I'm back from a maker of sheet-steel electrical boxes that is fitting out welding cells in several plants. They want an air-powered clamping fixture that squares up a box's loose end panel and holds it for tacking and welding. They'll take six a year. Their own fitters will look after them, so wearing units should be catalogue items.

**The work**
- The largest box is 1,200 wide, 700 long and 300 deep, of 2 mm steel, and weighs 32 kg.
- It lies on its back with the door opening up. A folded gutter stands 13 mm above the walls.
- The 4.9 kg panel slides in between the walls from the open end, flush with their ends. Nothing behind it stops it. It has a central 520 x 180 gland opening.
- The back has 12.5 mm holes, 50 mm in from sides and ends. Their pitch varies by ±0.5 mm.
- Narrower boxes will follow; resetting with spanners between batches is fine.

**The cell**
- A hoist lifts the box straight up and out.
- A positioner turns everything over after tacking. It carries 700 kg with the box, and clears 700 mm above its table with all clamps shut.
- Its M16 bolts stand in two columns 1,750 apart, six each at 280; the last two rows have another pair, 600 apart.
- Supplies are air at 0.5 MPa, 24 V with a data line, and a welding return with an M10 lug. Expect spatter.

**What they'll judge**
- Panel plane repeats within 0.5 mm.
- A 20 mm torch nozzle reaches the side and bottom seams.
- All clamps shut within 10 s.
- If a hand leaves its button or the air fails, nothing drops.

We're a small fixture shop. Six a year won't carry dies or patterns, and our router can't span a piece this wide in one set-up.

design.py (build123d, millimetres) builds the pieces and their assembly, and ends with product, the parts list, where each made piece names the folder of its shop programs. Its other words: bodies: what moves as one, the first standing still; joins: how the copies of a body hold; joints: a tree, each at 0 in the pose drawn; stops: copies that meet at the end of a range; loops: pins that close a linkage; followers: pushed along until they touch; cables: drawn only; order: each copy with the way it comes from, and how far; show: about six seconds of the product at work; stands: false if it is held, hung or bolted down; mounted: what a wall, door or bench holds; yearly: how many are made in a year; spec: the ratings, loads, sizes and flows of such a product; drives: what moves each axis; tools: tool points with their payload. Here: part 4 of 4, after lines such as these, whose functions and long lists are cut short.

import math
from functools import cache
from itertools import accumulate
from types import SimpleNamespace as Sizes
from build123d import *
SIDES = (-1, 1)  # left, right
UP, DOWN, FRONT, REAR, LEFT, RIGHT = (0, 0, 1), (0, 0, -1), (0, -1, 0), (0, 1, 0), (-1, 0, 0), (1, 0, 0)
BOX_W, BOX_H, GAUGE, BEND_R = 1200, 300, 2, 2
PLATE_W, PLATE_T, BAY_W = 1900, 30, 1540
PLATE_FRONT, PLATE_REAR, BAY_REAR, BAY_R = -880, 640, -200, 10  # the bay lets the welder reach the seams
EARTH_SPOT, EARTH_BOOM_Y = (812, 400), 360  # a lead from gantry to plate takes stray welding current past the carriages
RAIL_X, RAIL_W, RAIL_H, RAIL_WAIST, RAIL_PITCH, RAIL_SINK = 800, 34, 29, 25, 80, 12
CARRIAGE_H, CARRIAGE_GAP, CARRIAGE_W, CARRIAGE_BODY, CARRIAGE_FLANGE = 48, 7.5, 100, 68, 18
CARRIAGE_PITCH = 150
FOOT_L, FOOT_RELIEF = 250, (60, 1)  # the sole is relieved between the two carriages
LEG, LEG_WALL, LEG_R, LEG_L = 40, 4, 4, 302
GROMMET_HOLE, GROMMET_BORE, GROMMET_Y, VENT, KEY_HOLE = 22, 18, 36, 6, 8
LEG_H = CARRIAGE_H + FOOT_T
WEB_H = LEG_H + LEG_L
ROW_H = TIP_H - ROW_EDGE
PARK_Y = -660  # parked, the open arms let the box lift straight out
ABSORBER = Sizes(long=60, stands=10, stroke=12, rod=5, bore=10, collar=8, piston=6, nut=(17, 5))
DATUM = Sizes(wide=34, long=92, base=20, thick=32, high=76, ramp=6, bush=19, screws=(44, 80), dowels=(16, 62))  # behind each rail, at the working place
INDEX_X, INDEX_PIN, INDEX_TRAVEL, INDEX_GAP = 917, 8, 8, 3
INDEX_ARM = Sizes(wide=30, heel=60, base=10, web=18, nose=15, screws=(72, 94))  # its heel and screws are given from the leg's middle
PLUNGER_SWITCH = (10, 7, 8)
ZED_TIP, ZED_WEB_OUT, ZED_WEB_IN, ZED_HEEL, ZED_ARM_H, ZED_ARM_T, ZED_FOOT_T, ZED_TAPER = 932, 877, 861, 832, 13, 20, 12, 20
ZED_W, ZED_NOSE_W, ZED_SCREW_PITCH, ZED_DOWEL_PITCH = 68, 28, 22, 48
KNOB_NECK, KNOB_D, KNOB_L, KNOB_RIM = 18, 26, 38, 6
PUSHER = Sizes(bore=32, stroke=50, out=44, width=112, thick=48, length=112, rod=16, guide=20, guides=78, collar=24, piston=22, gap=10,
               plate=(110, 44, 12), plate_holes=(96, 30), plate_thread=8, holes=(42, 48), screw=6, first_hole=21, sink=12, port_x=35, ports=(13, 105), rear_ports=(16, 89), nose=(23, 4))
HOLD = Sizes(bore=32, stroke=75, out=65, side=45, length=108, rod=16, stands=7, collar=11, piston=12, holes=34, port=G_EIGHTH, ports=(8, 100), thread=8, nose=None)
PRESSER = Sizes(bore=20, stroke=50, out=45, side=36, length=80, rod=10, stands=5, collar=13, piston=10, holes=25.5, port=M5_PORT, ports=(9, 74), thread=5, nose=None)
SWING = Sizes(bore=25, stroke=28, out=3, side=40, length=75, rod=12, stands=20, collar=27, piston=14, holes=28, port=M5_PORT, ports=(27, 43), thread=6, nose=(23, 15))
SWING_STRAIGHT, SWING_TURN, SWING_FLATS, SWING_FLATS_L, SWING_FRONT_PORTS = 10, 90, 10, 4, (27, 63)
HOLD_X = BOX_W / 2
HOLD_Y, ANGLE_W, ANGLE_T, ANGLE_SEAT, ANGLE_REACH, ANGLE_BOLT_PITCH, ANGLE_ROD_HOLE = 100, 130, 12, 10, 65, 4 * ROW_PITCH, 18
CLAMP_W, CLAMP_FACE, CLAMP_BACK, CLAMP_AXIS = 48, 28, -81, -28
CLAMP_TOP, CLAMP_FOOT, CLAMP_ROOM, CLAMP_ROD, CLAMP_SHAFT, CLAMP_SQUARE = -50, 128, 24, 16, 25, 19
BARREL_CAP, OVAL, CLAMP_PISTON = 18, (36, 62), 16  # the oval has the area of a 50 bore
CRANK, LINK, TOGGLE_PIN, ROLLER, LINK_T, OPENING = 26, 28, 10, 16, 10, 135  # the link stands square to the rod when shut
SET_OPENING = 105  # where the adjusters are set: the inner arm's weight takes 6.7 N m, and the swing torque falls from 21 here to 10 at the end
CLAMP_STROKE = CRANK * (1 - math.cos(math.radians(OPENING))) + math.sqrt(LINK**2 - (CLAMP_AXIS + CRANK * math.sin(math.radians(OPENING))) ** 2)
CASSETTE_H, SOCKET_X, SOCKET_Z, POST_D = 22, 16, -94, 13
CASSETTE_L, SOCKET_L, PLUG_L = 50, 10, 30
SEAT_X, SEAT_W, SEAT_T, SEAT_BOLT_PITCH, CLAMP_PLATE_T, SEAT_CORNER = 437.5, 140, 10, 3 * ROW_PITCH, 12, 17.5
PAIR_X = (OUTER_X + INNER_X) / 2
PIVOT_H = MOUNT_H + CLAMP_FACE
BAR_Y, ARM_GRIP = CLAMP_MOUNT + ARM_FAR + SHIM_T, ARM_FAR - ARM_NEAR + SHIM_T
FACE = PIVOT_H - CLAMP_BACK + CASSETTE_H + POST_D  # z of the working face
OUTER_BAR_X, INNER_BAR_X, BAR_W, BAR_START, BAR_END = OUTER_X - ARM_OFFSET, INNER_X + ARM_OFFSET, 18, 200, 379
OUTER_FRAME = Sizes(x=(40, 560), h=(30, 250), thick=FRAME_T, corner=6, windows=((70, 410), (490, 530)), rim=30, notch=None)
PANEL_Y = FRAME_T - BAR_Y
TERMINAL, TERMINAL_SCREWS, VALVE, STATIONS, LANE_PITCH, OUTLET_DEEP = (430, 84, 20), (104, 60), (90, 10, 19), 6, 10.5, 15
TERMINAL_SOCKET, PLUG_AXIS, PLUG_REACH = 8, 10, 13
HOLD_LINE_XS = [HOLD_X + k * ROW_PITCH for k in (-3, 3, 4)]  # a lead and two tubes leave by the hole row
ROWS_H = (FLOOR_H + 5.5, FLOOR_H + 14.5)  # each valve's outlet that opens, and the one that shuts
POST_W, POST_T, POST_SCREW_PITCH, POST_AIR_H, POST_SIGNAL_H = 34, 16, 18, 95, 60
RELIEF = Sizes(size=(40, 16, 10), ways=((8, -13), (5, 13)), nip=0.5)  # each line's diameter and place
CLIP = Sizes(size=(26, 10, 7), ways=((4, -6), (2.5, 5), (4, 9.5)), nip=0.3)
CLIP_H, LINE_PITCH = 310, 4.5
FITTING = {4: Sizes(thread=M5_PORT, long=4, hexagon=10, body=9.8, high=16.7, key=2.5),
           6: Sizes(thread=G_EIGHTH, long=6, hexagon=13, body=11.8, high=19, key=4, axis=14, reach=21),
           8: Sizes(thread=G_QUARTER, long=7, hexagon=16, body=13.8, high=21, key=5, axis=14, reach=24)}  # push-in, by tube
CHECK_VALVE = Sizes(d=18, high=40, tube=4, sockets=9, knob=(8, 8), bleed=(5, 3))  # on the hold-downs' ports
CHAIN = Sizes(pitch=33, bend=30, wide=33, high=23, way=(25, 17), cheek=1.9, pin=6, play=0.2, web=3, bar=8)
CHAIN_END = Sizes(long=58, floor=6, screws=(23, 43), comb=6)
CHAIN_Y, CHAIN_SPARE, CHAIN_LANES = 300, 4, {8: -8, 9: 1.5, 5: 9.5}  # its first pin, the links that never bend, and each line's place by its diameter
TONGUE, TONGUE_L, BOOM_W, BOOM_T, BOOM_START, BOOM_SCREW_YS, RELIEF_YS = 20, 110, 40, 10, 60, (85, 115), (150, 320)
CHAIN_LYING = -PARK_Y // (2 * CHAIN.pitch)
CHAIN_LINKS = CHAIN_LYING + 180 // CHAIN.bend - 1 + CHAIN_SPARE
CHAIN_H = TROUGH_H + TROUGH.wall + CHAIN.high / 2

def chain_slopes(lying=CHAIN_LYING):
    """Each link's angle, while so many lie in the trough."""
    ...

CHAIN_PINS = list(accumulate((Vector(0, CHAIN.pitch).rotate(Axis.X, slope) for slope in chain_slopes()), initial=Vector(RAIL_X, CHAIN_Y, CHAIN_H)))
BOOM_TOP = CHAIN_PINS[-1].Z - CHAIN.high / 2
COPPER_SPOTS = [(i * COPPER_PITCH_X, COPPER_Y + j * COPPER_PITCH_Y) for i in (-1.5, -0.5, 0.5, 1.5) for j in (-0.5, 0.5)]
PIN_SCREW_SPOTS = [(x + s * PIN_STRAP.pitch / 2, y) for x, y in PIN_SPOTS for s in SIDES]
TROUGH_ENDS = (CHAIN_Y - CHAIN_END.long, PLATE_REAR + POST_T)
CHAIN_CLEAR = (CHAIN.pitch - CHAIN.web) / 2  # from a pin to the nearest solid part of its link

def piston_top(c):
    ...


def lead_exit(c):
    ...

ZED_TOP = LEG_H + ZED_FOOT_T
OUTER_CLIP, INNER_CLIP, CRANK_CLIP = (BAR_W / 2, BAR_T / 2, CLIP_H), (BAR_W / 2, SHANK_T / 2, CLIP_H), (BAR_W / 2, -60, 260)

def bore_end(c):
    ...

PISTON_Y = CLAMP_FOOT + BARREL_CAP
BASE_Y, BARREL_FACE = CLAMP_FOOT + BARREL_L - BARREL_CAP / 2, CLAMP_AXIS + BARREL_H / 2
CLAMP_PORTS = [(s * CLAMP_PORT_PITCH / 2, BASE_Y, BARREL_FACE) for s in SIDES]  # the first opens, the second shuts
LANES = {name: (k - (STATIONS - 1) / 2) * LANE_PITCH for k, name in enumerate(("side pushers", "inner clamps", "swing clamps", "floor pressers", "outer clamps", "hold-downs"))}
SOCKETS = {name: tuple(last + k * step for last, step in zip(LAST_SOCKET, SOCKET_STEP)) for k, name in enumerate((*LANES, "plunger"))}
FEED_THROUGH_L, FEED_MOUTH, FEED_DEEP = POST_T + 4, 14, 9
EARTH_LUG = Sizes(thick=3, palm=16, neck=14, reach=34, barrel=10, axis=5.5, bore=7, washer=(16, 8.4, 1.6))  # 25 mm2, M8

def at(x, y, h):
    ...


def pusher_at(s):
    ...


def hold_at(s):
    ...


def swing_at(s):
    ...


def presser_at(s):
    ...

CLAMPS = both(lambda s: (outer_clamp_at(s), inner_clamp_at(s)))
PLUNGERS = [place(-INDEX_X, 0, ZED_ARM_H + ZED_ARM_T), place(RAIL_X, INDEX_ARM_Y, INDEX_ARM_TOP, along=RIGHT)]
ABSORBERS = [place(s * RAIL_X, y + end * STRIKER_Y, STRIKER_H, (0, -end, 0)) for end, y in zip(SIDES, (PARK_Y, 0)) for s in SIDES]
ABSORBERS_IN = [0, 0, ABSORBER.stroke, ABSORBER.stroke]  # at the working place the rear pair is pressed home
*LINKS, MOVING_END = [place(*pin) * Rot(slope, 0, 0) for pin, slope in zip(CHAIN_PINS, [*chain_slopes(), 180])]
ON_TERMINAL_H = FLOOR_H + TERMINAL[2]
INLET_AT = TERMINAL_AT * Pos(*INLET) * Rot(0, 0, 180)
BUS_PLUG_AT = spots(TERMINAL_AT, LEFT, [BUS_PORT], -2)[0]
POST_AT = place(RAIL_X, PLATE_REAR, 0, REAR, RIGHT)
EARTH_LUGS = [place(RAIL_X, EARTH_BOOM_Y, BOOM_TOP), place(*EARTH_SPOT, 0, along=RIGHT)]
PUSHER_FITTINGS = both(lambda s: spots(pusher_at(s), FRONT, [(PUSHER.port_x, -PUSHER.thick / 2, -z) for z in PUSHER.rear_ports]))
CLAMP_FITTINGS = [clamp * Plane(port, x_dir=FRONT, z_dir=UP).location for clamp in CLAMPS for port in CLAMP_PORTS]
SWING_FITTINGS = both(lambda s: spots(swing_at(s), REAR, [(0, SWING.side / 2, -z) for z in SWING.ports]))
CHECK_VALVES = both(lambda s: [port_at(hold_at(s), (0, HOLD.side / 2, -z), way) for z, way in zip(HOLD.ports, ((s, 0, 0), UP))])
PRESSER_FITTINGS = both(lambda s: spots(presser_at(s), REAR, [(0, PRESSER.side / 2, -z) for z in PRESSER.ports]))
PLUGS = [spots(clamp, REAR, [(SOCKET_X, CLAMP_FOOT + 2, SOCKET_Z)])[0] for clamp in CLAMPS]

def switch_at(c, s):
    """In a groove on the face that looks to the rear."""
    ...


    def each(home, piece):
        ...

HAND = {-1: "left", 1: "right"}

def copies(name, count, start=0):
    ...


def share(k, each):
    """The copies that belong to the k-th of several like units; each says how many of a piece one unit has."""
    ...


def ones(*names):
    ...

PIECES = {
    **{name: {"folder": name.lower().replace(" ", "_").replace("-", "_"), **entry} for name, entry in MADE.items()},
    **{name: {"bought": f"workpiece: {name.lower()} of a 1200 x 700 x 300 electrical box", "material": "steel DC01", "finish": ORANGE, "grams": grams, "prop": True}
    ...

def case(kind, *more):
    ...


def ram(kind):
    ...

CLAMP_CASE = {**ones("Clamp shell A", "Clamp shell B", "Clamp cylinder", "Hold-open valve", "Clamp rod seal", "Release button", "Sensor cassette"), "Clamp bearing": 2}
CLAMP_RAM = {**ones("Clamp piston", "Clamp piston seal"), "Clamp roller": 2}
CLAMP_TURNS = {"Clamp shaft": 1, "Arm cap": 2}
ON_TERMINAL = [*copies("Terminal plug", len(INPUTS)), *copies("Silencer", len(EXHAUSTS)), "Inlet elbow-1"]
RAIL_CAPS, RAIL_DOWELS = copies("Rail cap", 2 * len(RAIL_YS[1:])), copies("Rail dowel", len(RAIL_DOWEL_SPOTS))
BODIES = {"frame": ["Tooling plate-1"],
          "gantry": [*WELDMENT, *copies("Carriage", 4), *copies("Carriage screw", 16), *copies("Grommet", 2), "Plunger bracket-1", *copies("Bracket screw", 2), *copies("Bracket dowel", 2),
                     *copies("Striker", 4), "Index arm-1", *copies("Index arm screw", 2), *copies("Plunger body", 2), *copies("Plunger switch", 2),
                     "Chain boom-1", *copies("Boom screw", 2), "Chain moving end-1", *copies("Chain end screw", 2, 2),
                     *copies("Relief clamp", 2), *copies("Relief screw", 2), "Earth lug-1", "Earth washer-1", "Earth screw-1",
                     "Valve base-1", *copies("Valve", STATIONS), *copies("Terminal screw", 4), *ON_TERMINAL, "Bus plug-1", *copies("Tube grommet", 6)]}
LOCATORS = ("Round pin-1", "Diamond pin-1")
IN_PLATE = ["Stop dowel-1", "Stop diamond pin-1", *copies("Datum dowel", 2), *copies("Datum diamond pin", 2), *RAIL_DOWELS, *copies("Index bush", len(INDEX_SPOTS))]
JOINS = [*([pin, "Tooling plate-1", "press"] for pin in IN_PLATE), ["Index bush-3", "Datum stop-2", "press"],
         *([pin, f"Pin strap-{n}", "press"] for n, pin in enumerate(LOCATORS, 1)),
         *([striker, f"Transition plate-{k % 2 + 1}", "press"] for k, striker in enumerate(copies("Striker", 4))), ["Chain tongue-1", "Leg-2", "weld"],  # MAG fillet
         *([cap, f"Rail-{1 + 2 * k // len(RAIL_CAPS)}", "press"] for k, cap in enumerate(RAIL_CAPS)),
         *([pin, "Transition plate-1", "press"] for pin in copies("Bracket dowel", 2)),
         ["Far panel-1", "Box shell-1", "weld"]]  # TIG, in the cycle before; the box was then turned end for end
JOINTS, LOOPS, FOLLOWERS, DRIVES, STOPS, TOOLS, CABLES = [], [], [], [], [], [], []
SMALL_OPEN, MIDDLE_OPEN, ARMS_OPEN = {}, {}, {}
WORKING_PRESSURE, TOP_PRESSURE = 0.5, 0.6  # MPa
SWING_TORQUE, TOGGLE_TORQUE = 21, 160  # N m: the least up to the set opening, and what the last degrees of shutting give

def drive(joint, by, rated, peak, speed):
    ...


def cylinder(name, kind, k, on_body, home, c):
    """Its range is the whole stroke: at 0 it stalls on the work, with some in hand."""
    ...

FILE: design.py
for k, s in enumerate(SIDES):
    n, hand = k + 1, HAND[s]
    outer, inner, pusher, hold, swing, presser = (f"{hand} {name}" for name in ("outer clamp", "inner clamp", "pusher", "hold-down", "swing clamp", "presser"))
    BODIES["gantry"] += share(k, {**case("Pusher"), "Pusher screw": 4, "Pusher fitting": 2, **case("Hold-down", "Hold-down bracket"), "Hold-down bolt": 2, "Hold-down screw": 4,
                                  "Hold-down check valve": 2, "Clamp seat": 1, "Clamp plate": 1, "Seat screw": 4, "Clamp screw": 8, "Clamp dowel": 4})
    BODIES[pusher] = share(k, {**ram("Pusher"), "Side pad": 1, "Side pad screw": 4})
    BODIES[hold] = share(k, ram("Hold-down"))
    BODIES[outer] = [f"{hand.title()} outer plate-1", f"{hand.title()} swing block-1", f"Bar shim-{2 * k + 1}", f"Hose clip-{3 * k + 1}", f"Clip screw-{3 * k + 1}", *share(k, {
        "Outer bar": 1, "Outer bar screw": 2, "Outer bar dowel": 2, "Outer plate screw": 2, "Outer plate dowel": 1, "Swing block screw": 2,
        **case("Swing", "Swing cam pin"), "Swing screw": 2, "Swing fitting": 2})]
    BODIES[inner] = [f"{hand.title()} inner plate-1", f"Bar shim-{2 * k + 2}", *copies("Hose clip", 2, 3 * k + 1), *copies("Clip screw", 2, 3 * k + 1), *share(k, {
        "Inner bar": 1, "Inner bar bolt": 2, "Inner bar nut": 2, "Inner bar dowel": 1, "Inner bar diamond pin": 1, "Inner plate screw": 2, "Inner plate dowel": 1, "Panel magnet": 2,
        **case("Presser", "Presser block"), "Presser block screw": 2, "Presser screw": 2, "Presser fitting": 2})]
    BODIES[swing], finger = share(k, ram("Swing")), f"{hand} swing arm"
    BODIES[finger] = [f"{hand.title()} swing rod-1", *share(k, ones("Swing arm", "Swing shim", "Swing pin", "Swing arm screw", "Swing pin screw"))]
    BODIES[presser] = share(k, {**ram("Presser"), **ones("Presser shoe", "Shoe screw")})
    JOINS += [[f"Leg-{n}", other, "weld"] for other in (f"Transition plate-{n}", "Beam-1", f"Gusset-{n}", f"Pusher plate-{n}")] + [[f"{name}-{n}", "Beam-1", "weld"] for name in ("Gusset", "Beam lid")]  # MAG fillets
    JOINS += [[magnet, f"{hand.title()} inner plate-1", "glue"] for magnet in share(k, {"Panel magnet": 2})]  # epoxy
    JOINS += [[pin, f"Clamp plate-{n}", "press"] for pin in share(k, {"Clamp dowel": 4})]
    JOINS += [[pin, f"Outer bar-{n}", "press"] for pin in share(k, {"Outer bar dowel": 2, "Outer plate dowel": 1})]
    JOINS += [[pin, f"Inner bar-{n}", "press"] for pin in share(k, ones("Inner bar dowel", "Inner bar diamond pin", "Inner plate dowel"))]
    cylinder(pusher, "Pusher", k, "gantry", pusher_at(s), PUSHER)
    cylinder(hold, "Hold-down", k, "gantry", hold_at(s), HOLD)
    SMALL_OPEN |= {presser: -PRESSER.out, swing: SWING_STRAIGHT - SWING.out}
    MIDDLE_OPEN |= {pusher: -PUSHER.out, hold: -HOLD.out, swing: SWING.stroke - SWING.out}
    for j, name in enumerate((outer, inner)):
        i, home = 2 * k + j, CLAMPS[2 * k + j]
        axis, link, piston = list(Plane(home).x_dir), f"{name} link", f"{name} piston"
        BODIES["gantry"] += share(i, {**CLAMP_CASE, "Clamp fitting": 2, "Sensor plug": 1})
        BODIES[name] = [f"{hand.title()} clamp arm-{j + 1}", *share(i, CLAMP_TURNS), *BODIES[name]]
        BODIES[link], BODIES[piston] = [f"Clamp link-{i + 1}"], share(i, CLAMP_RAM)
        JOINTS += [{"name": name, "type": "hinge", "on": "gantry", "moves": name, "at": list(home.position), "axis": axis, "range": [0, OPENING],  # the clamp's whole range; its adjuster ends it at the set opening
                    "after": {(swing, presser)[j]: SMALL_OPEN[(swing, presser)[j]]}},  # the swing clamp lifts here; it also turns aside first
                   {"name": link, "type": "hinge", "on": name, "moves": link, "at": list((home * Pos(0, -CRANK, 0)).position), "axis": axis},
                   {"name": piston, "type": "slide", "on": "gantry", "moves": piston, "at": list((home * Pos(0, CLAMP_FOOT, CLAMP_AXIS)).position), "axis": list(Plane(home).y_dir), "range": [0, CLAMP_STROKE]}]
        LOOPS.append({"between": [link, piston], "at": list((home * Pos(0, -CRANK, CLAMP_AXIS)).position), "axis": axis})
        drive(name, [f"Clamp cylinder-{i + 1}", f"Clamp piston-{i + 1}"], SWING_TORQUE, TOGGLE_TORQUE, 90)
        ARMS_OPEN[name] = SET_OPENING
    cylinder(swing, "Swing", k, outer, swing_at(s), SWING)
    JOINTS.append({"name": finger, "type": "hinge", "on": swing, "moves": finger, "at": list((swing_at(s) * Pos(0, 0, piston_top(SWING))).position), "axis": (0, 0, -s), "range": [0, SWING_TURN]})
    FOLLOWERS.append({"joint": finger, "between": [BODIES[finger][0], f"Swing cam pin-{n}"], "pushed": True})
    cylinder(presser, "Presser", k, inner, presser_at(s), PRESSER)
    TOOLS += [{"on": f"{hand.title()} outer plate-1", "at": at(s * sum(OUTER_FRAME.x) / 2, PANEL_Y, sum(OUTER_FRAME.h) / 2), "payload_kg": 2.5},  # half the end panel
              {"on": f"Hold-down rod-{n}", "at": at(s * HOLD_X, HOLD_Y, BOX_H), "payload_kg": 28}]  # half the 32 kg box, which overhangs when it is turned over

ALL_OPEN, UNLOCKED = {**MIDDLE_OPEN, **SMALL_OPEN, **ARMS_OPEN}, {f"{hand} plunger": INDEX_TRAVEL for hand in HAND.values()}
JOINTS.insert(0, {"name": "gantry", "type": "slide", "on": "frame", "moves": "gantry", "at": at(RAIL_X, 0, CARRIAGE_H), "axis": REAR, "range": [PARK_Y, 0],
                  "after": {**UNLOCKED, **ALL_OPEN}, "holds_by": ["Plunger pin-1", "Index bush-2"]})
for name, home, pin, body in zip(UNLOCKED, PLUNGERS, copies("Plunger pin", 2), copies("Plunger body", 2)):
    BODIES[name] = [pin]
    JOINTS.append({"name": name, "type": "slide", "on": "gantry", "moves": name, "at": list(home.position), "axis": DOWN, "range": [0, INDEX_TRAVEL], "holds_by": [body, pin]})
for n, (home, pressed) in enumerate(zip(ABSORBERS, ABSORBERS_IN), 1):
    name = f"absorber {n}"
    BODIES[name] = [f"Absorber rod-{n}"]
    JOINTS.append({"name": name, "type": "slide", "on": "frame", "moves": name, "at": list(home.position), "axis": list(Plane(home).z_dir), "range": [pressed - ABSORBER.stroke, pressed]})
    FOLLOWERS.append({"joint": name, "between": [f"Absorber rod-{n}", f"Striker-{n}"], "toward": 1})
    STOPS.append({"joint": "gantry", "at": 0 if pressed else PARK_Y, "between": [f"Striker-{n}", f"Absorber body-{n}"]})


def chain_bends(lying=CHAIN_LYING):
    slopes = chain_slopes(lying)
    return [b - a for a, b in zip([0, *slopes], slopes)]


CHAIN_BODIES = [f"chain link {k + 1}" for k in range(CHAIN_LINKS)]
for name, before, link, home, bend in zip(CHAIN_BODIES, ["frame", *CHAIN_BODIES], copies("Chain link", CHAIN_LINKS), LINKS, chain_bends()):
    BODIES[name] = [link]
    JOINTS.append({"name": name, "type": "hinge", "on": before, "moves": name, "at": list(home.position), "axis": LEFT, "range": [-bend, CHAIN.bend - bend], "limp": True})
LOOPS.append({"between": [CHAIN_BODIES[-1], "gantry"], "at": list(MOVING_END.position), "axis": LEFT})


def rounded(d, side, *stretches):
    """The way along a chain of corners (x, y, h), each rounded to 3.2 d; a stretch is a body and its corners."""
    chain = [(body, Vector(at(side * x, y, h))) for body, *corners in stretches for x, y, h in corners]
    ways = [(b - a).normalized() for (_, a), (_, b) in zip(chain, chain[1:])]
    through = [(*chain[0], ways[0])]
    for (body, corner), before, after in zip(chain[1:], ways, ways[1:]):
        back = 3.2 * d * math.tan(math.radians(before.get_angle(after)) / 2)
        through += [(body, corner - before * back, before), (body, corner + after * back, after)] if back > 0.01 else [(body, corner, after)]
    through.append((*chain[-1], ways[-1]))
    for k in [k for k in range(len(through) - 1) if through[k][0] != through[k + 1][0]]:  # from one body to the next, the whole bight hangs free
        del through[k:k + 2]
    return through


def cable(d, finish, through):
    CABLES.append({"d": d, "finish": finish, "through": [[body, [round(v, 2) for v in p], [round(v, 4) for v in way]] for body, p, way in through]})


def lay(d, finish, side, *stretches):
    cable(d, finish, rounded(d, side, *stretches))


def mouth(fitting, side, high):
    p = (fitting * Pos(0, 0, high)).position
    return (side * p.X, p.Y, FACE - p.Z)


def switch_lead(c, side):
    """Where the lead leaves a switch, square to the cylinder."""
    return mouth(switch_at(c, side) * Pos(0, 0, lead_exit(c)), side, 0)


# Supplies, from the cabinet with the controller, two-hand station, emergency stop and air service unit with soft start and pressure switch; all:
# - Air, 0.5 MPa, 8 tube: supply post, energy chain, boom, valve terminal. Each valve has two spatter-resistant tubes to each side; its lower outlet opens, its upper one shuts.
#   Valve 1 side pushers, 2 inner clamps, 5 outer clamps, 6 hold-downs: 6 tube. Valve 3 swing clamps, 4 floor pressers: 4 tube.
#   Valves 1, 3 and 4 block both outlets when centred. Valves 2, 5 and 6 vent only their tubes: a pilot-operated check valve on each port of each of their cylinders
#   then shuts both sides of the piston, as it does if the supply fails. The exhaust needles lie between check valve and piston, so they always have trapped air to meter.
#   Each check valve has a manual bleed. It lets that air out, with the fixture face up and the arm held, before a release button is used or a cylinder is worked on.
#   After a standstill without air, the controller first fills the side that holds each cylinder where it stands; supply throttles at valves 2, 5 and 6 limit that first stroke.
# - 24 V valve rail, 0.25 A (six 1 W coils at a time), and 24 V logic rail, 0.5 A (26 switches), each fused 1 A in the cabinet, with IO-Link:
#   one 5 x 0.34 mm2 chain lead, from the M12 socket on the post to the M12 pins of the terminal's bus node. It is wired as port class B:
#   pins 1 and 3 logic rail, 2 and 5 valve rail, 4 data. At each coupling the half that comes from the cabinet is the socket, so no live pin lies open.
#   The emergency stop cuts the valve rail and the welding set. The valves then centre, and every piston stops with air shut in on both its sides, as it does if a hand
#   leaves its button during a stroke; the shut toggles hold even without air.
# - Inputs: six sockets on each side, in the valves' order, each with both ends of one cylinder's stroke (the clamps' from their cassettes, by M12 plugs).
#   The seventh takes that side's plunger switch. Each lead holds the cores for 24 V, 0 V and its signals.
#   Leads are wrapped to the tubes beside them; the wrap isn't drawn
#   An arm swings only with both plungers in and its own cylinder back. The positioner turns only with all shut, the star knobs tight and the panel tacked.
# - The welding set's return cable goes into the lug on the copper plate. A 25 mm2 chain lead joins the gantry to the plate, on bare metal at both lugs and under the boom.
TUBE, LEAD, EARTH, END = "#929292 plastic", "#6e6e6e rubber", "#5a5a5a rubber", TERMINAL[0] / 2
FAN_XS, SIDE_LANE, ARM_LANE, CLAMP_LANES = (END + 25, SEAT_X - SEAT_W / 2 - 20), 42, 20, ((27, 33.5, 39.5), (-27, -33.5, -27))  # under the seats; a clamp has two tubes and a lead
LEADS_H, LOW_LEADS_H, GAP_LANE, RISER_PITCH = ON_TERMINAL_H + PLUG_AXIS, ROWS_H[1] + 6, 6, 7.5


def fanned(x, y, h, lane, level=None):
    """From the terminal over to a lane under the seat."""
    return [(x, y, h), (FAN_XS[0], y, h), (FAN_XS[1], lane, level or h)]


def tube_of(name, row, lane):
    return fanned(END, LANES[name], ROWS_H[row], lane)


def lead_of(name, lane, level=None):
    return fanned(SOCKETS[name][0] + PLUG_REACH, SOCKETS[name][1], LEADS_H, lane, level)


def risen(start, x, h):
    """On along the lane, and up through the seat."""
    _, lane, row = start[-1]
    return [*start, (x, lane, row), (x, lane, h)]


def arm_lines(way, side, name, c, fittings):
    """The tube that shuts, the lead and the tube that opens the cylinder on the outer (way -1) or inner arm (way 1). Each has a lane of its own in the gap between the clamps,
    where nothing is fixed, and a bight past the pivot. Gives each one's size, finish, stretch on the gantry, first corner on the arm, place under the clip, and port."""
    ports = [mouth(fitting, side, FITTING[4].high) for fitting in fittings][::1 if c is SWING else -1]  # the swing clamp shuts by its front port
    lanes = [way * (ARM_LANE - j * LINE_PITCH) for j in range(3)]
    lines = ((TUBE, tube_of(name, 1, lanes[0]), ports[0]), (LEAD, lead_of(name, lanes[1]), switch_lead(c, side)), (TUBE, tube_of(name, 0, lanes[2]), ports[1]))
    bar_x, clip = (INNER_BAR_X, INNER_CLIP) if way > 0 else (OUTER_BAR_X, OUTER_CLIP)
    for j, ((d, across), (finish, start, port)) in enumerate(zip(CLIP.ways, lines)):
        x, y, h = PAIR_X + way * GAP_LANE, way * (BAR_Y + clip[1] + across), PIVOT_H - 10 + j * LINE_PITCH
        yield d, finish, ("gantry", *risen(start, x, h)), (x, y, h), (bar_x - (BAR_W + d - CLIP.nip) / 2, y, across), port


def through_grommet(start, leaves, dx, dy, level=None):
    """On along the channel's side, across it from x = leaves, and out behind the leg."""
    (_, lane, row), x, y = start[-1], RAIL_X + dx, GROMMET_Y + dy
    rise = [(leaves - 60, lane, row)] if level else []
    return [*start, *rise, (leaves, lane, level or row), (x, y, level or row), (x, y, WEB_H - 15)]

for k, s in enumerate(SIDES):
    outer, inner = f"{HAND[s]} outer clamp", f"{HAND[s]} inner clamp"
    for j, name in enumerate(("outer clamps", "inner clamps")):
        def by_clamp(x, y, z=BARREL_FACE + FITTING[6].axis):
            """The clamps aren't mirrored, so each one's lines are laid out in its own frame, under its head and within its width; the gap lies towards -s."""
            return mouth(CLAMPS[2 * k + j] * Pos(x, y, z), s, 0)

        for row, (port, _, _) in enumerate(CLAMP_PORTS):
            riser = (SIDES[row] - s) * RISER_PITCH / 2
            x, y, h = by_clamp(riser, CLAMP_FOOT + 20)
            lay(6, TUBE, s, ("gantry", *risen(tube_of(name, row, CLAMP_LANES[j][row]), x, h), (x, y, h), by_clamp(port, BASE_Y - 45), by_clamp(port, BASE_Y - FITTING[6].reach)))
        (x, y, h), beside, turn = by_clamp(s * RISER_PITCH, CLAMP_FOOT + 8), s * (CLAMP_W / 2 + 1.5), CLAMP_FOOT + 2 + PLUG_L + 16
        lay(4, LEAD, s, ("gantry", *risen(lead_of(name, CLAMP_LANES[j][2]), x, h), (x, y, h), by_clamp(beside, turn), by_clamp(beside, turn, CLAMP_BACK + 15 if s > 0 else SOCKET_Z),
                         by_clamp(SOCKET_X, turn, SOCKET_Z), mouth(PLUGS[2 * k + j], s, PLUG_L)))

    (inboard, near, far), out_y, valves = HOLD_LINE_XS, HOLD_Y + HOLD.side / 2 + FITTING[6].axis, CHECK_VALVES[2 * k:2 * k + 2]
    front, base = (mouth(valve * Pos(FITTING[6].reach, 0, 0), s, FITTING[6].axis) for valve in valves)
    lay(6, TUBE, s, ("gantry", *tube_of("hold-downs", 0, SIDE_LANE), (near - 130, SIDE_LANE, ROWS_H[0]), (near - 50, 20, ROW_H), (near, 20, ROW_H), (near, 82, ROW_H), (near, out_y, front[2]), front))
    lay(6, TUBE, s, ("gantry", *tube_of("hold-downs", 1, SIDE_LANE), (near - 150, SIDE_LANE, ROWS_H[1]), (near - 90, 10, ROW_H), (far, 10, ROW_H), (far, out_y, ROW_H), (HOLD_X, out_y, ROW_H), base))
    for way, out in zip(SIDES, (22, 15)):  # each valve's branch pilots the other
        ends = [mouth(valve * Pos(way * turn * CHECK_VALVE.sockets / 2, 0, 0), s, CHECK_VALVE.high) for valve, turn in zip(valves, SIDES)]
        lay(CHECK_VALVE.tube, TUBE, s, ("gantry", ends[0], *((x, y + out, h) for x, y, h in ends), ends[1]))
    port = switch_lead(HOLD, s)
    lay(2.5, LEAD, s, ("gantry", *lead_of("hold-downs", SIDE_LANE + 2, ROW_H), (inboard, SIDE_LANE + 2, ROW_H), (inboard, 82, ROW_H), (inboard, out_y, port[2]), (port[0], out_y, port[2]), port))

    for row, fitting in enumerate(PUSHER_FITTINGS[2 * k:2 * k + 2]):
        run, port = through_grommet(tube_of("side pushers", row, -SIDE_LANE), RAIL_X + 3.8, 3.8, (-3.3, 3.3)[row], ROWS_H[row] + 14), mouth(fitting, s, FITTING[6].high)
        x, y, h = RAIL_X + 15, run[-1][1] + 8, port[2] + (10, 0)[row]
        lay(6, TUBE, s, ("gantry", *run, (x, y, WEB_H - 47), (x, y, h), *[(port[0] + 55, y, h)] * (not row), (port[0], y, port[2]), port))
    start, port = lead_of("side pushers", -SIDE_LANE, LOW_LEADS_H), switch_lead(PUSHER, s)
    run = through_grommet([*start, (near - 130, -SIDE_LANE, LOW_LEADS_H), (near - 100, -SIDE_LANE - 6, LOW_LEADS_H)], RAIL_X + 18, 7.5, 0)
    lay(2.5, LEAD, s, ("gantry", *run, (RAIL_X + 15, GROMMET_Y - 2, WEB_H - 32), (RAIL_X + 15, GROMMET_Y - 2, port[2]), (port[0], GROMMET_Y - 2, port[2]), port))

    for d, finish, fixed, bight, (x, y, _), port in arm_lines(-1, s, "swing clamps", SWING, SWING_FITTINGS[2 * k:2 * k + 2]):
        behind, h = PANEL_Y - 3, port[2] - 6 * (finish == LEAD)  # the lead passes under the upper tube
        lay(d, finish, s, fixed, (outer, (x, *bight[1:]), (x, y, CLIP_H - 9), (x, behind, h), (port[0], behind, h), *[(port[0], port[1] + 8, port[2])] * (finish == LEAD), port))
    for d, finish, fixed, bight, (x, y, across), port in arm_lines(1, s, "floor pressers", PRESSER, PRESSER_FITTINGS[2 * k:2 * k + 2]):
        h, turn = CRANK_CLIP[2] - across, across - 10
        lay(d, finish, s, fixed, (inner, bight, (*bight[:2], PIVOT_H - 33), (x, y, BAR_END + 13), (x, y, h), (x, turn, h), (x, turn, BAR_START - 5), (port[0], turn, port[2]), port))

    # A plunger's lead comes down the back of the leg, and follows its bracket or arm
    leg = (RAIL_X - 16, LEG / 2 + 2)
    run = [*through_grommet(lead_of("plunger", SIDE_LANE - 2.5, LOW_LEADS_H), RAIL_X - 40, -7, 1.6), (leg[0], GROMMET_Y, WEB_H - 37), (*leg, WEB_H - 62)]
    x, y, h = mouth(PLUNGERS[k] * Pos(0, (KNOB_NECK - 1) / 2 + PLUNGER_SWITCH[1], 0), s, PLUNGER_SWITCH[2] / 2)
    web, behind, foot_h, arm_h = (ZED_WEB_IN + ZED_WEB_OUT) / 2, ZED_W / 2 + 3, ZED_TOP - ZED_FOOT_T / 2, ZED_ARM_H + 7
    along = [(*leg, h), (x, FOOT_L / 2 - INDEX_ARM.web, h)] if s > 0 else [(*leg, LEG_H + 50), (leg[0], behind, foot_h), (web, behind, foot_h), (web, behind, arm_h), (x, behind, arm_h), (x, behind, h)]
    lay(2.5, LEAD, s, ("gantry", *run, *along, (x, y, h)))


def chained(d, finish, before, after):
    """From the gantry through every link, in a lane of its own, and on to the plate."""
    lane, top = RAIL_X + CHAIN_LANES[d], CHAIN_PINS[-1]
    links = [(body, (home * Pos(-CHAIN_LANES[d], CHAIN.pitch / 2, 0)).position, -Plane(home).y_dir) for body, home in zip(CHAIN_BODIES, LINKS)]
    cable(d, finish, [*rounded(d, 1, ("gantry", *before, (lane, top.Y - CHAIN_END.long - 10, top.Z), (lane, top.Y - CHAIN_CLEAR, top.Z))), *links[::-1],
                      *rounded(d, 1, ("frame", (lane, CHAIN_Y - CHAIN_CLEAR, CHAIN_H), *after))])


# Hose and bus lead lie along the boom under two relief clamps; past the chain they turn back under the trough, either side of its standoffs
AIR_RUN = through_grommet(fanned(*mouth(INLET_AT * Pos(FITTING[8].reach, 0, 0), 1, FITTING[8].axis), -SIDE_LANE, ROW_H + 1), RAIL_X - 80, -3.6, -2.9)
BUS_RUN = through_grommet(fanned(*mouth(BUS_PLUG_AT, 1, PLUG_L), SIDE_LANE + 2, LOW_LEADS_H), RAIL_X - 40, -2, 5.8)
for (d, across), finish, run, first, h, end in zip(RELIEF.ways, (TUBE, LEAD), (AIR_RUN, BUS_RUN), (-13, 4), (POST_AIR_H, POST_SIGNAL_H), (FITTING[8].high, FEED_MOUTH + PLUG_L)):
    x, lying, turn = RAIL_X + across, BOOM_TOP + (d - RELIEF.nip) / 2, TROUGH_ENDS[0] - 3.5 * d
    chained(d, finish, [*run, (RAIL_X + first, run[-1][1], lying), (x, BOOM_SCREW_YS[0] - 12, lying), (x, EARTH_BOOM_Y + 30, lying)],
            [(RAIL_X + CHAIN_LANES[d], turn, CHAIN_H), (x, turn, h), (x, EARTH_SPOT[1], h), (RAIL_X, PLATE_REAR - 100, h), (RAIL_X, PLATE_REAR - end, h)])
(start, end), turn, low = (mouth(lug * Pos(0, EARTH_LUG.reach, 0), 1, EARTH_LUG.axis) for lug in EARTH_LUGS), TROUGH_ENDS[0] - 36, DATUM.base + 10
chained(9, EARTH, [start, (start[0], start[1] + 8, start[2])], [(RAIL_X + CHAIN_LANES[9], turn, CHAIN_H), (end[0], turn, low), (end[0], CHAIN_Y - 20, low), (end[0], end[1] - 20, end[2]), end])

GROUP_AWAY = 400
ORDER = [{"put": ["Tooling plate-1"]}]


def step(names, way, travel, **more):
    return {"put": list(names), "from": way, "travel": travel, **more}


def absorber(k):
    return share(k, ones("Absorber body", "Absorber rod", "Absorber nut"))


ORDER += [step(["Copper plate-1"], DOWN, 20), step(copies("Copper screw", len(COPPER_SPOTS)), DOWN, 20), step(IN_PLATE, DOWN, 30),
          *({"group": f"locator {n}", "steps": [{"put": [f"Pin strap-{n}"]}, step([pin], DOWN, 30)]} for n, pin in enumerate(LOCATORS, 1)),
          step(["@locator 1"], DOWN, 30), step(["@locator 2"], DOWN, 30), step(copies("Pin screw", len(PIN_SCREW_SPOTS)), DOWN, 20),
          step(["Stop block-1", "Welding lug-1", "Earth lug-2"], DOWN, 30), step(["Lug washer-1", "Earth washer-2"], DOWN, 20), step([*copies("Stop screw", 2), "Lug screw-1", "Earth screw-2"], DOWN, 45),
          step(["Supply post-1"], REAR, 20), step([*copies("Post screw", 2), "Supply fitting-1"], REAR, 35), step(["Supply fitting-2", "Signal socket-1"], FRONT, 35), step(["Post plug-1"], FRONT, 12)]
# The left rail is tightened against its dowels, and the right one clocked parallel to it within 0.05
ORDER += [step(copies("Rail", 2), DOWN, 20), step(copies("Rail screw", len(RAIL_CAPS)), DOWN, 45), step(RAIL_CAPS, DOWN, 10),
          step(copies("Datum stop", 2), DOWN, 30), step([*copies("Datum screw", 4), "Index bush-3"], DOWN, 35), step(absorber(2), FRONT, 65), step(absorber(3), FRONT, 65),
          step(copies("Trough standoff", 2), DOWN, 20), step(["Chain trough-1"], DOWN, 20), step(["Chain fixed end-1", *copies("Trough screw", 2)], DOWN, 35), step(copies("Chain end screw", 2), DOWN, 35),
          step(copies("Carriage", 4)[1::2], FRONT, CARRIAGE_PITCH - PLATE_FRONT), step(copies("Carriage", 4)[::2], FRONT, -PLATE_FRONT),
          step(copies("Rail stop", 2), DOWN, 25), step(copies("Rail stop screw", 2), DOWN, 60), step(absorber(0), REAR, 65), step(absorber(1), REAR, 65),
          {"group": "box", "steps": [{"put": ["Box shell-1"]}, step(["Far panel-1"], REAR, 40)]}, step(["@box"], DOWN, 30),
          step(copies("Star washer", 2), DOWN, 20), step(copies("Star knob", 2), DOWN, 40), step(["End panel-1"], FRONT, 40),
          {"group": "gantry", "steps": [{"put": ["Beam-1"]}, step(copies("Beam lid", 2), DOWN, 20), step(copies("Leg", 2), UP, 20), step(copies("Transition plate", 2), UP, 20),
                                        step([*copies("Gusset", 2), *copies("Pusher plate", 2)], FRONT, 80), step(["Chain tongue-1"], REAR, 20),
                                        step(copies("Striker", 2), FRONT, 15), step(copies("Striker", 2, 2), REAR, 15), step(copies("Grommet", 2), UP, 20),
                                        step(["Valve base-1", *copies("Valve", STATIONS)], DOWN, 60), step(copies("Terminal screw", 4), DOWN, 60),
                                        step(ON_TERMINAL, DOWN, 30), step(["Bus plug-1"], RIGHT, 12), step(copies("Tube grommet", 6), REAR, 15)]},
          # The carriage screws are tightened with the left pin in its bush; then the beam is clocked square to the box's pins, the index arm is tightened with its pin in,
          # and each absorber is screwed up to its striker and locked, so that a gantry pushed home stands over its bushes
          step(["@gantry"], DOWN, GROUP_AWAY), step(copies("Carriage screw", 16), DOWN, 30), step(copies("Bracket dowel", 2), DOWN, 15),
          step(["Plunger bracket-1"], DOWN, 20), step(copies("Bracket screw", 2), DOWN, 25), step(["Index arm-1"], DOWN, 40), step(copies("Index arm screw", 2), DOWN, 25),
          *(step(share(k, ones("Plunger body", "Plunger pin", "Plunger switch")), DOWN, 45) for k in range(2)),
          step(["Chain boom-1"], DOWN, 20), step([*copies("Boom screw", 2), *copies("Relief clamp", 2), "Earth lug-1", "Chain moving end-1"], DOWN, 30), step(["Earth washer-1"], DOWN, 20),
          step([*copies("Relief screw", 2), "Earth screw-1", *copies("Chain end screw", 2, 2)], DOWN, 35), *({"put": [link], "in_place": "opened"} for link in copies("Chain link", CHAIN_LINKS))]
for k, s in enumerate(SIDES):
    hand, inward = HAND[s], (-s, 0, 0)

    def of(**each):
        return share(k, {name.replace("_", " ").replace("Hold down", "Hold-down"): count for name, count in each.items()})

    def clamp(j):
        return [*share(2 * k + j, {**CLAMP_CASE, **CLAMP_RAM, **CLAMP_TURNS, "Clamp link": 1}), f"{hand.title()} clamp arm-{j + 1}"]

    ORDER += [
        {"group": f"{hand} pusher", "steps": [{"put": share(k, {**case("Pusher"), **ram("Pusher")})}, step(of(Side_pad=1), inward, 20), step(of(Side_pad_screw=4), inward, 30)]},
        step([f"@{hand} pusher"], FRONT, 150), step(of(Pusher_screw=4), FRONT, 65), step(of(Pusher_fitting=2), REAR, 30),
        {"group": f"{hand} hold-down", "steps": [{"put": of(Hold_down_bracket=1)}, step(share(k, {**case("Hold-down"), **ram("Hold-down")}), DOWN, 130),
                                                 step(of(Hold_down_screw=4), UP, 25), step(of(Hold_down_check_valve=2), REAR, 12)]},
        step([f"@{hand} hold-down"], DOWN, 130), step(of(Hold_down_bolt=2), REAR, 40),
        {"group": f"{hand} outer tool", "steps": [
            {"put": of(Outer_bar=1)}, step(of(Outer_bar_dowel=2, Outer_plate_dowel=1), REAR, 20), step([f"{hand.title()} outer plate-1"], REAR, 20), step(of(Outer_plate_screw=2), REAR, 30),
            step([f"{hand.title()} swing block-1"], FRONT, 70), step(of(Swing_block_screw=2), REAR, 25),
            step([*share(k, {**case("Swing", "Swing cam pin"), **ram("Swing")}), f"{hand.title()} swing rod-1"], DOWN, 160), step(of(Swing_screw=2), DOWN, 160), step(of(Swing_fitting=2), REAR, 10),
            step(of(Swing_arm=1), DOWN, 70), step(of(Swing_arm_screw=1), DOWN, 60), step(of(Swing_shim=1), REAR, 30), step(of(Swing_pin=1), REAR, 30), step(of(Swing_pin_screw=1), DOWN, 60),
            step([f"Hose clip-{3 * k + 1}"], inward, 15), step([f"Clip screw-{3 * k + 1}"], inward, 20)]},
        {"group": f"{hand} inner tool", "steps": [
            {"put": of(Inner_bar=1)}, step(of(Inner_bar_dowel=1, Inner_bar_diamond_pin=1, Inner_plate_dowel=1), FRONT, 20), step([f"{hand.title()} inner plate-1"], FRONT, 20), step(of(Inner_plate_screw=2, Panel_magnet=2), FRONT, 30),
            step(of(Presser_block=1), REAR, 50), step(of(Presser_block_screw=2), FRONT, 25),
            step(share(k, {**case("Presser"), **ram("Presser")}), UP, 100), step(of(Presser_screw=2), DOWN, 35), step(of(Presser_fitting=2), REAR, 10),
            step(of(Presser_shoe=1), UP, 20), step(of(Shoe_screw=1), UP, 25),
            step(copies("Hose clip", 2, 3 * k + 1), inward, 15), step(copies("Clip screw", 2, 3 * k + 1), inward, 20)]},
        {"group": f"{hand} clamps", "steps": [
            {"put": of(Clamp_plate=1)}, step(of(Clamp_dowel=4), DOWN, 35), step(of(Clamp_seat=1), UP, 20), step(clamp(0), DOWN, 200), step(clamp(1), DOWN, 200),
            step(of(Clamp_screw=8), UP, 45), step(of(Clamp_fitting=4), UP, 12), step([f"Sensor plug-{2 * k + 1}"], REAR, 15), step([f"Sensor plug-{2 * k + 2}"], FRONT, 15),
            step([f"@{hand} outer tool"], FRONT, 60), step(of(Bar_shim=2)[:1], inward, 25), step(of(Outer_bar_screw=2), REAR, 60), step(of(Inner_bar_bolt=2), FRONT, 85)]},
        step([f"@{hand} clamps"], DOWN, GROUP_AWAY), step(of(Seat_screw=4)[:2], FRONT, 20), step(of(Seat_screw=4)[2:], REAR, 20),
        {"put": [f"@{hand} inner tool"], "path": [[0, 300, 0], [-s * 30, 0, 0], [0, 0, -FACE]]}, step(of(Bar_shim=2)[1:], inward, 25), step(of(Inner_bar_nut=2), REAR, 20)]


def flow(start, end, bore):
    return {"of": "air", "bar": 10 * TOP_PRESSURE, "in": list(start.position), "out": list(end.position), "bore": bore}


FLOWS = [flow(POST_AT * Pos(0, POST_AIR_H, POST_T + 10), POST_AT * Pos(0, POST_AIR_H, -10), 4),
         flow(PUSHER_FITTINGS[1] * Pos(0, 0, 10), pusher_at(-1) * Pos(0, 0, 10 - bore_end(PUSHER)), 2),
         flow(CHECK_VALVES[0] * Pos(10, 0, FITTING[6].axis), hold_at(-1) * Pos(0, HOLD.bore / 2 - 4, -HOLD.collar - 5), 2),
         flow(CHECK_VALVES[1] * Pos(10, 0, FITTING[6].axis), hold_at(-1) * Pos(0, 0, 10 - bore_end(HOLD)), 2),
         flow(CLAMP_FITTINGS[0] * Pos(10, 0, FITTING[6].axis), CLAMPS[0] * Pos(CLAMP_PORTS[0][0], PISTON_Y - 1, CLAMP_AXIS + OVAL[0] / 2 + 5), 3),
         flow(CLAMP_FITTINGS[1] * Pos(10, 0, FITTING[6].axis), CLAMPS[0] * Pos(0, PISTON_Y + CLAMP_STROKE, CLAMP_AXIS), 3)]


def shut(joints):
    return dict.fromkeys(joints, 0)


def rolled(lying):
    """The gantry's place while so many links lie in the trough, and the chain's bends there; the second spare link's hinge takes up what is left."""
    bends = {name: now - drawn for name, now, drawn in zip(CHAIN_BODIES, chain_bends(lying), chain_bends()) if name != CHAIN_BODIES[1 - CHAIN_SPARE]}
    return {"move": {"gantry": 2 * CHAIN.pitch * (lying - CHAIN_LYING), **bends}, "seconds": 0.13, "steady": True}


product = {
    "name": "Pneumatic fit-up and welding fixture for electrical boxes",
    "yearly": 6,
    "pieces": PIECES,
    "bodies": BODIES,
    "joins": JOINS,
    "joints": JOINTS,
    "stops": STOPS,
    "loops": LOOPS,
    "followers": FOLLOWERS,
    "drives": DRIVES,
    "tools": TOOLS,
    "cables": CABLES,
    "order": ORDER,
    # The inner arms shut first and give the panel its plane; their magnets hold it until the outer arms have shut. The pins locate the box, and the pushers only close its walls on the panel.
    "show": [{"move": SMALL_OPEN, "seconds": 0.3}, {"move": MIDDLE_OPEN, "seconds": 0.5}, {"move": ARMS_OPEN, "seconds": 1.2}, {"move": UNLOCKED, "seconds": 0.2},
             *(rolled(lying) for lying in (*range(CHAIN_LYING - 1, 0, -1), *range(CHAIN_LYING + 1))), {"move": shut(UNLOCKED), "seconds": 0.2},
             {"move": shut(f"{hand} inner clamp" for hand in HAND.values()), "seconds": 1.2}, {"move": shut(ARMS_OPEN), "seconds": 1.2},
             {"move": {**shut(MIDDLE_OPEN), **SMALL_OPEN}, "seconds": 0.5}, {"move": shut(SMALL_OPEN), "seconds": 0.3}],
    "stands": False,
    "mounted": ["Tooling plate-1"],
    "spec": {"size": [PLATE_W, None, FACE + PLATE_T], "volts": 24, "flows": FLOWS,
             "grams": 530000},
}
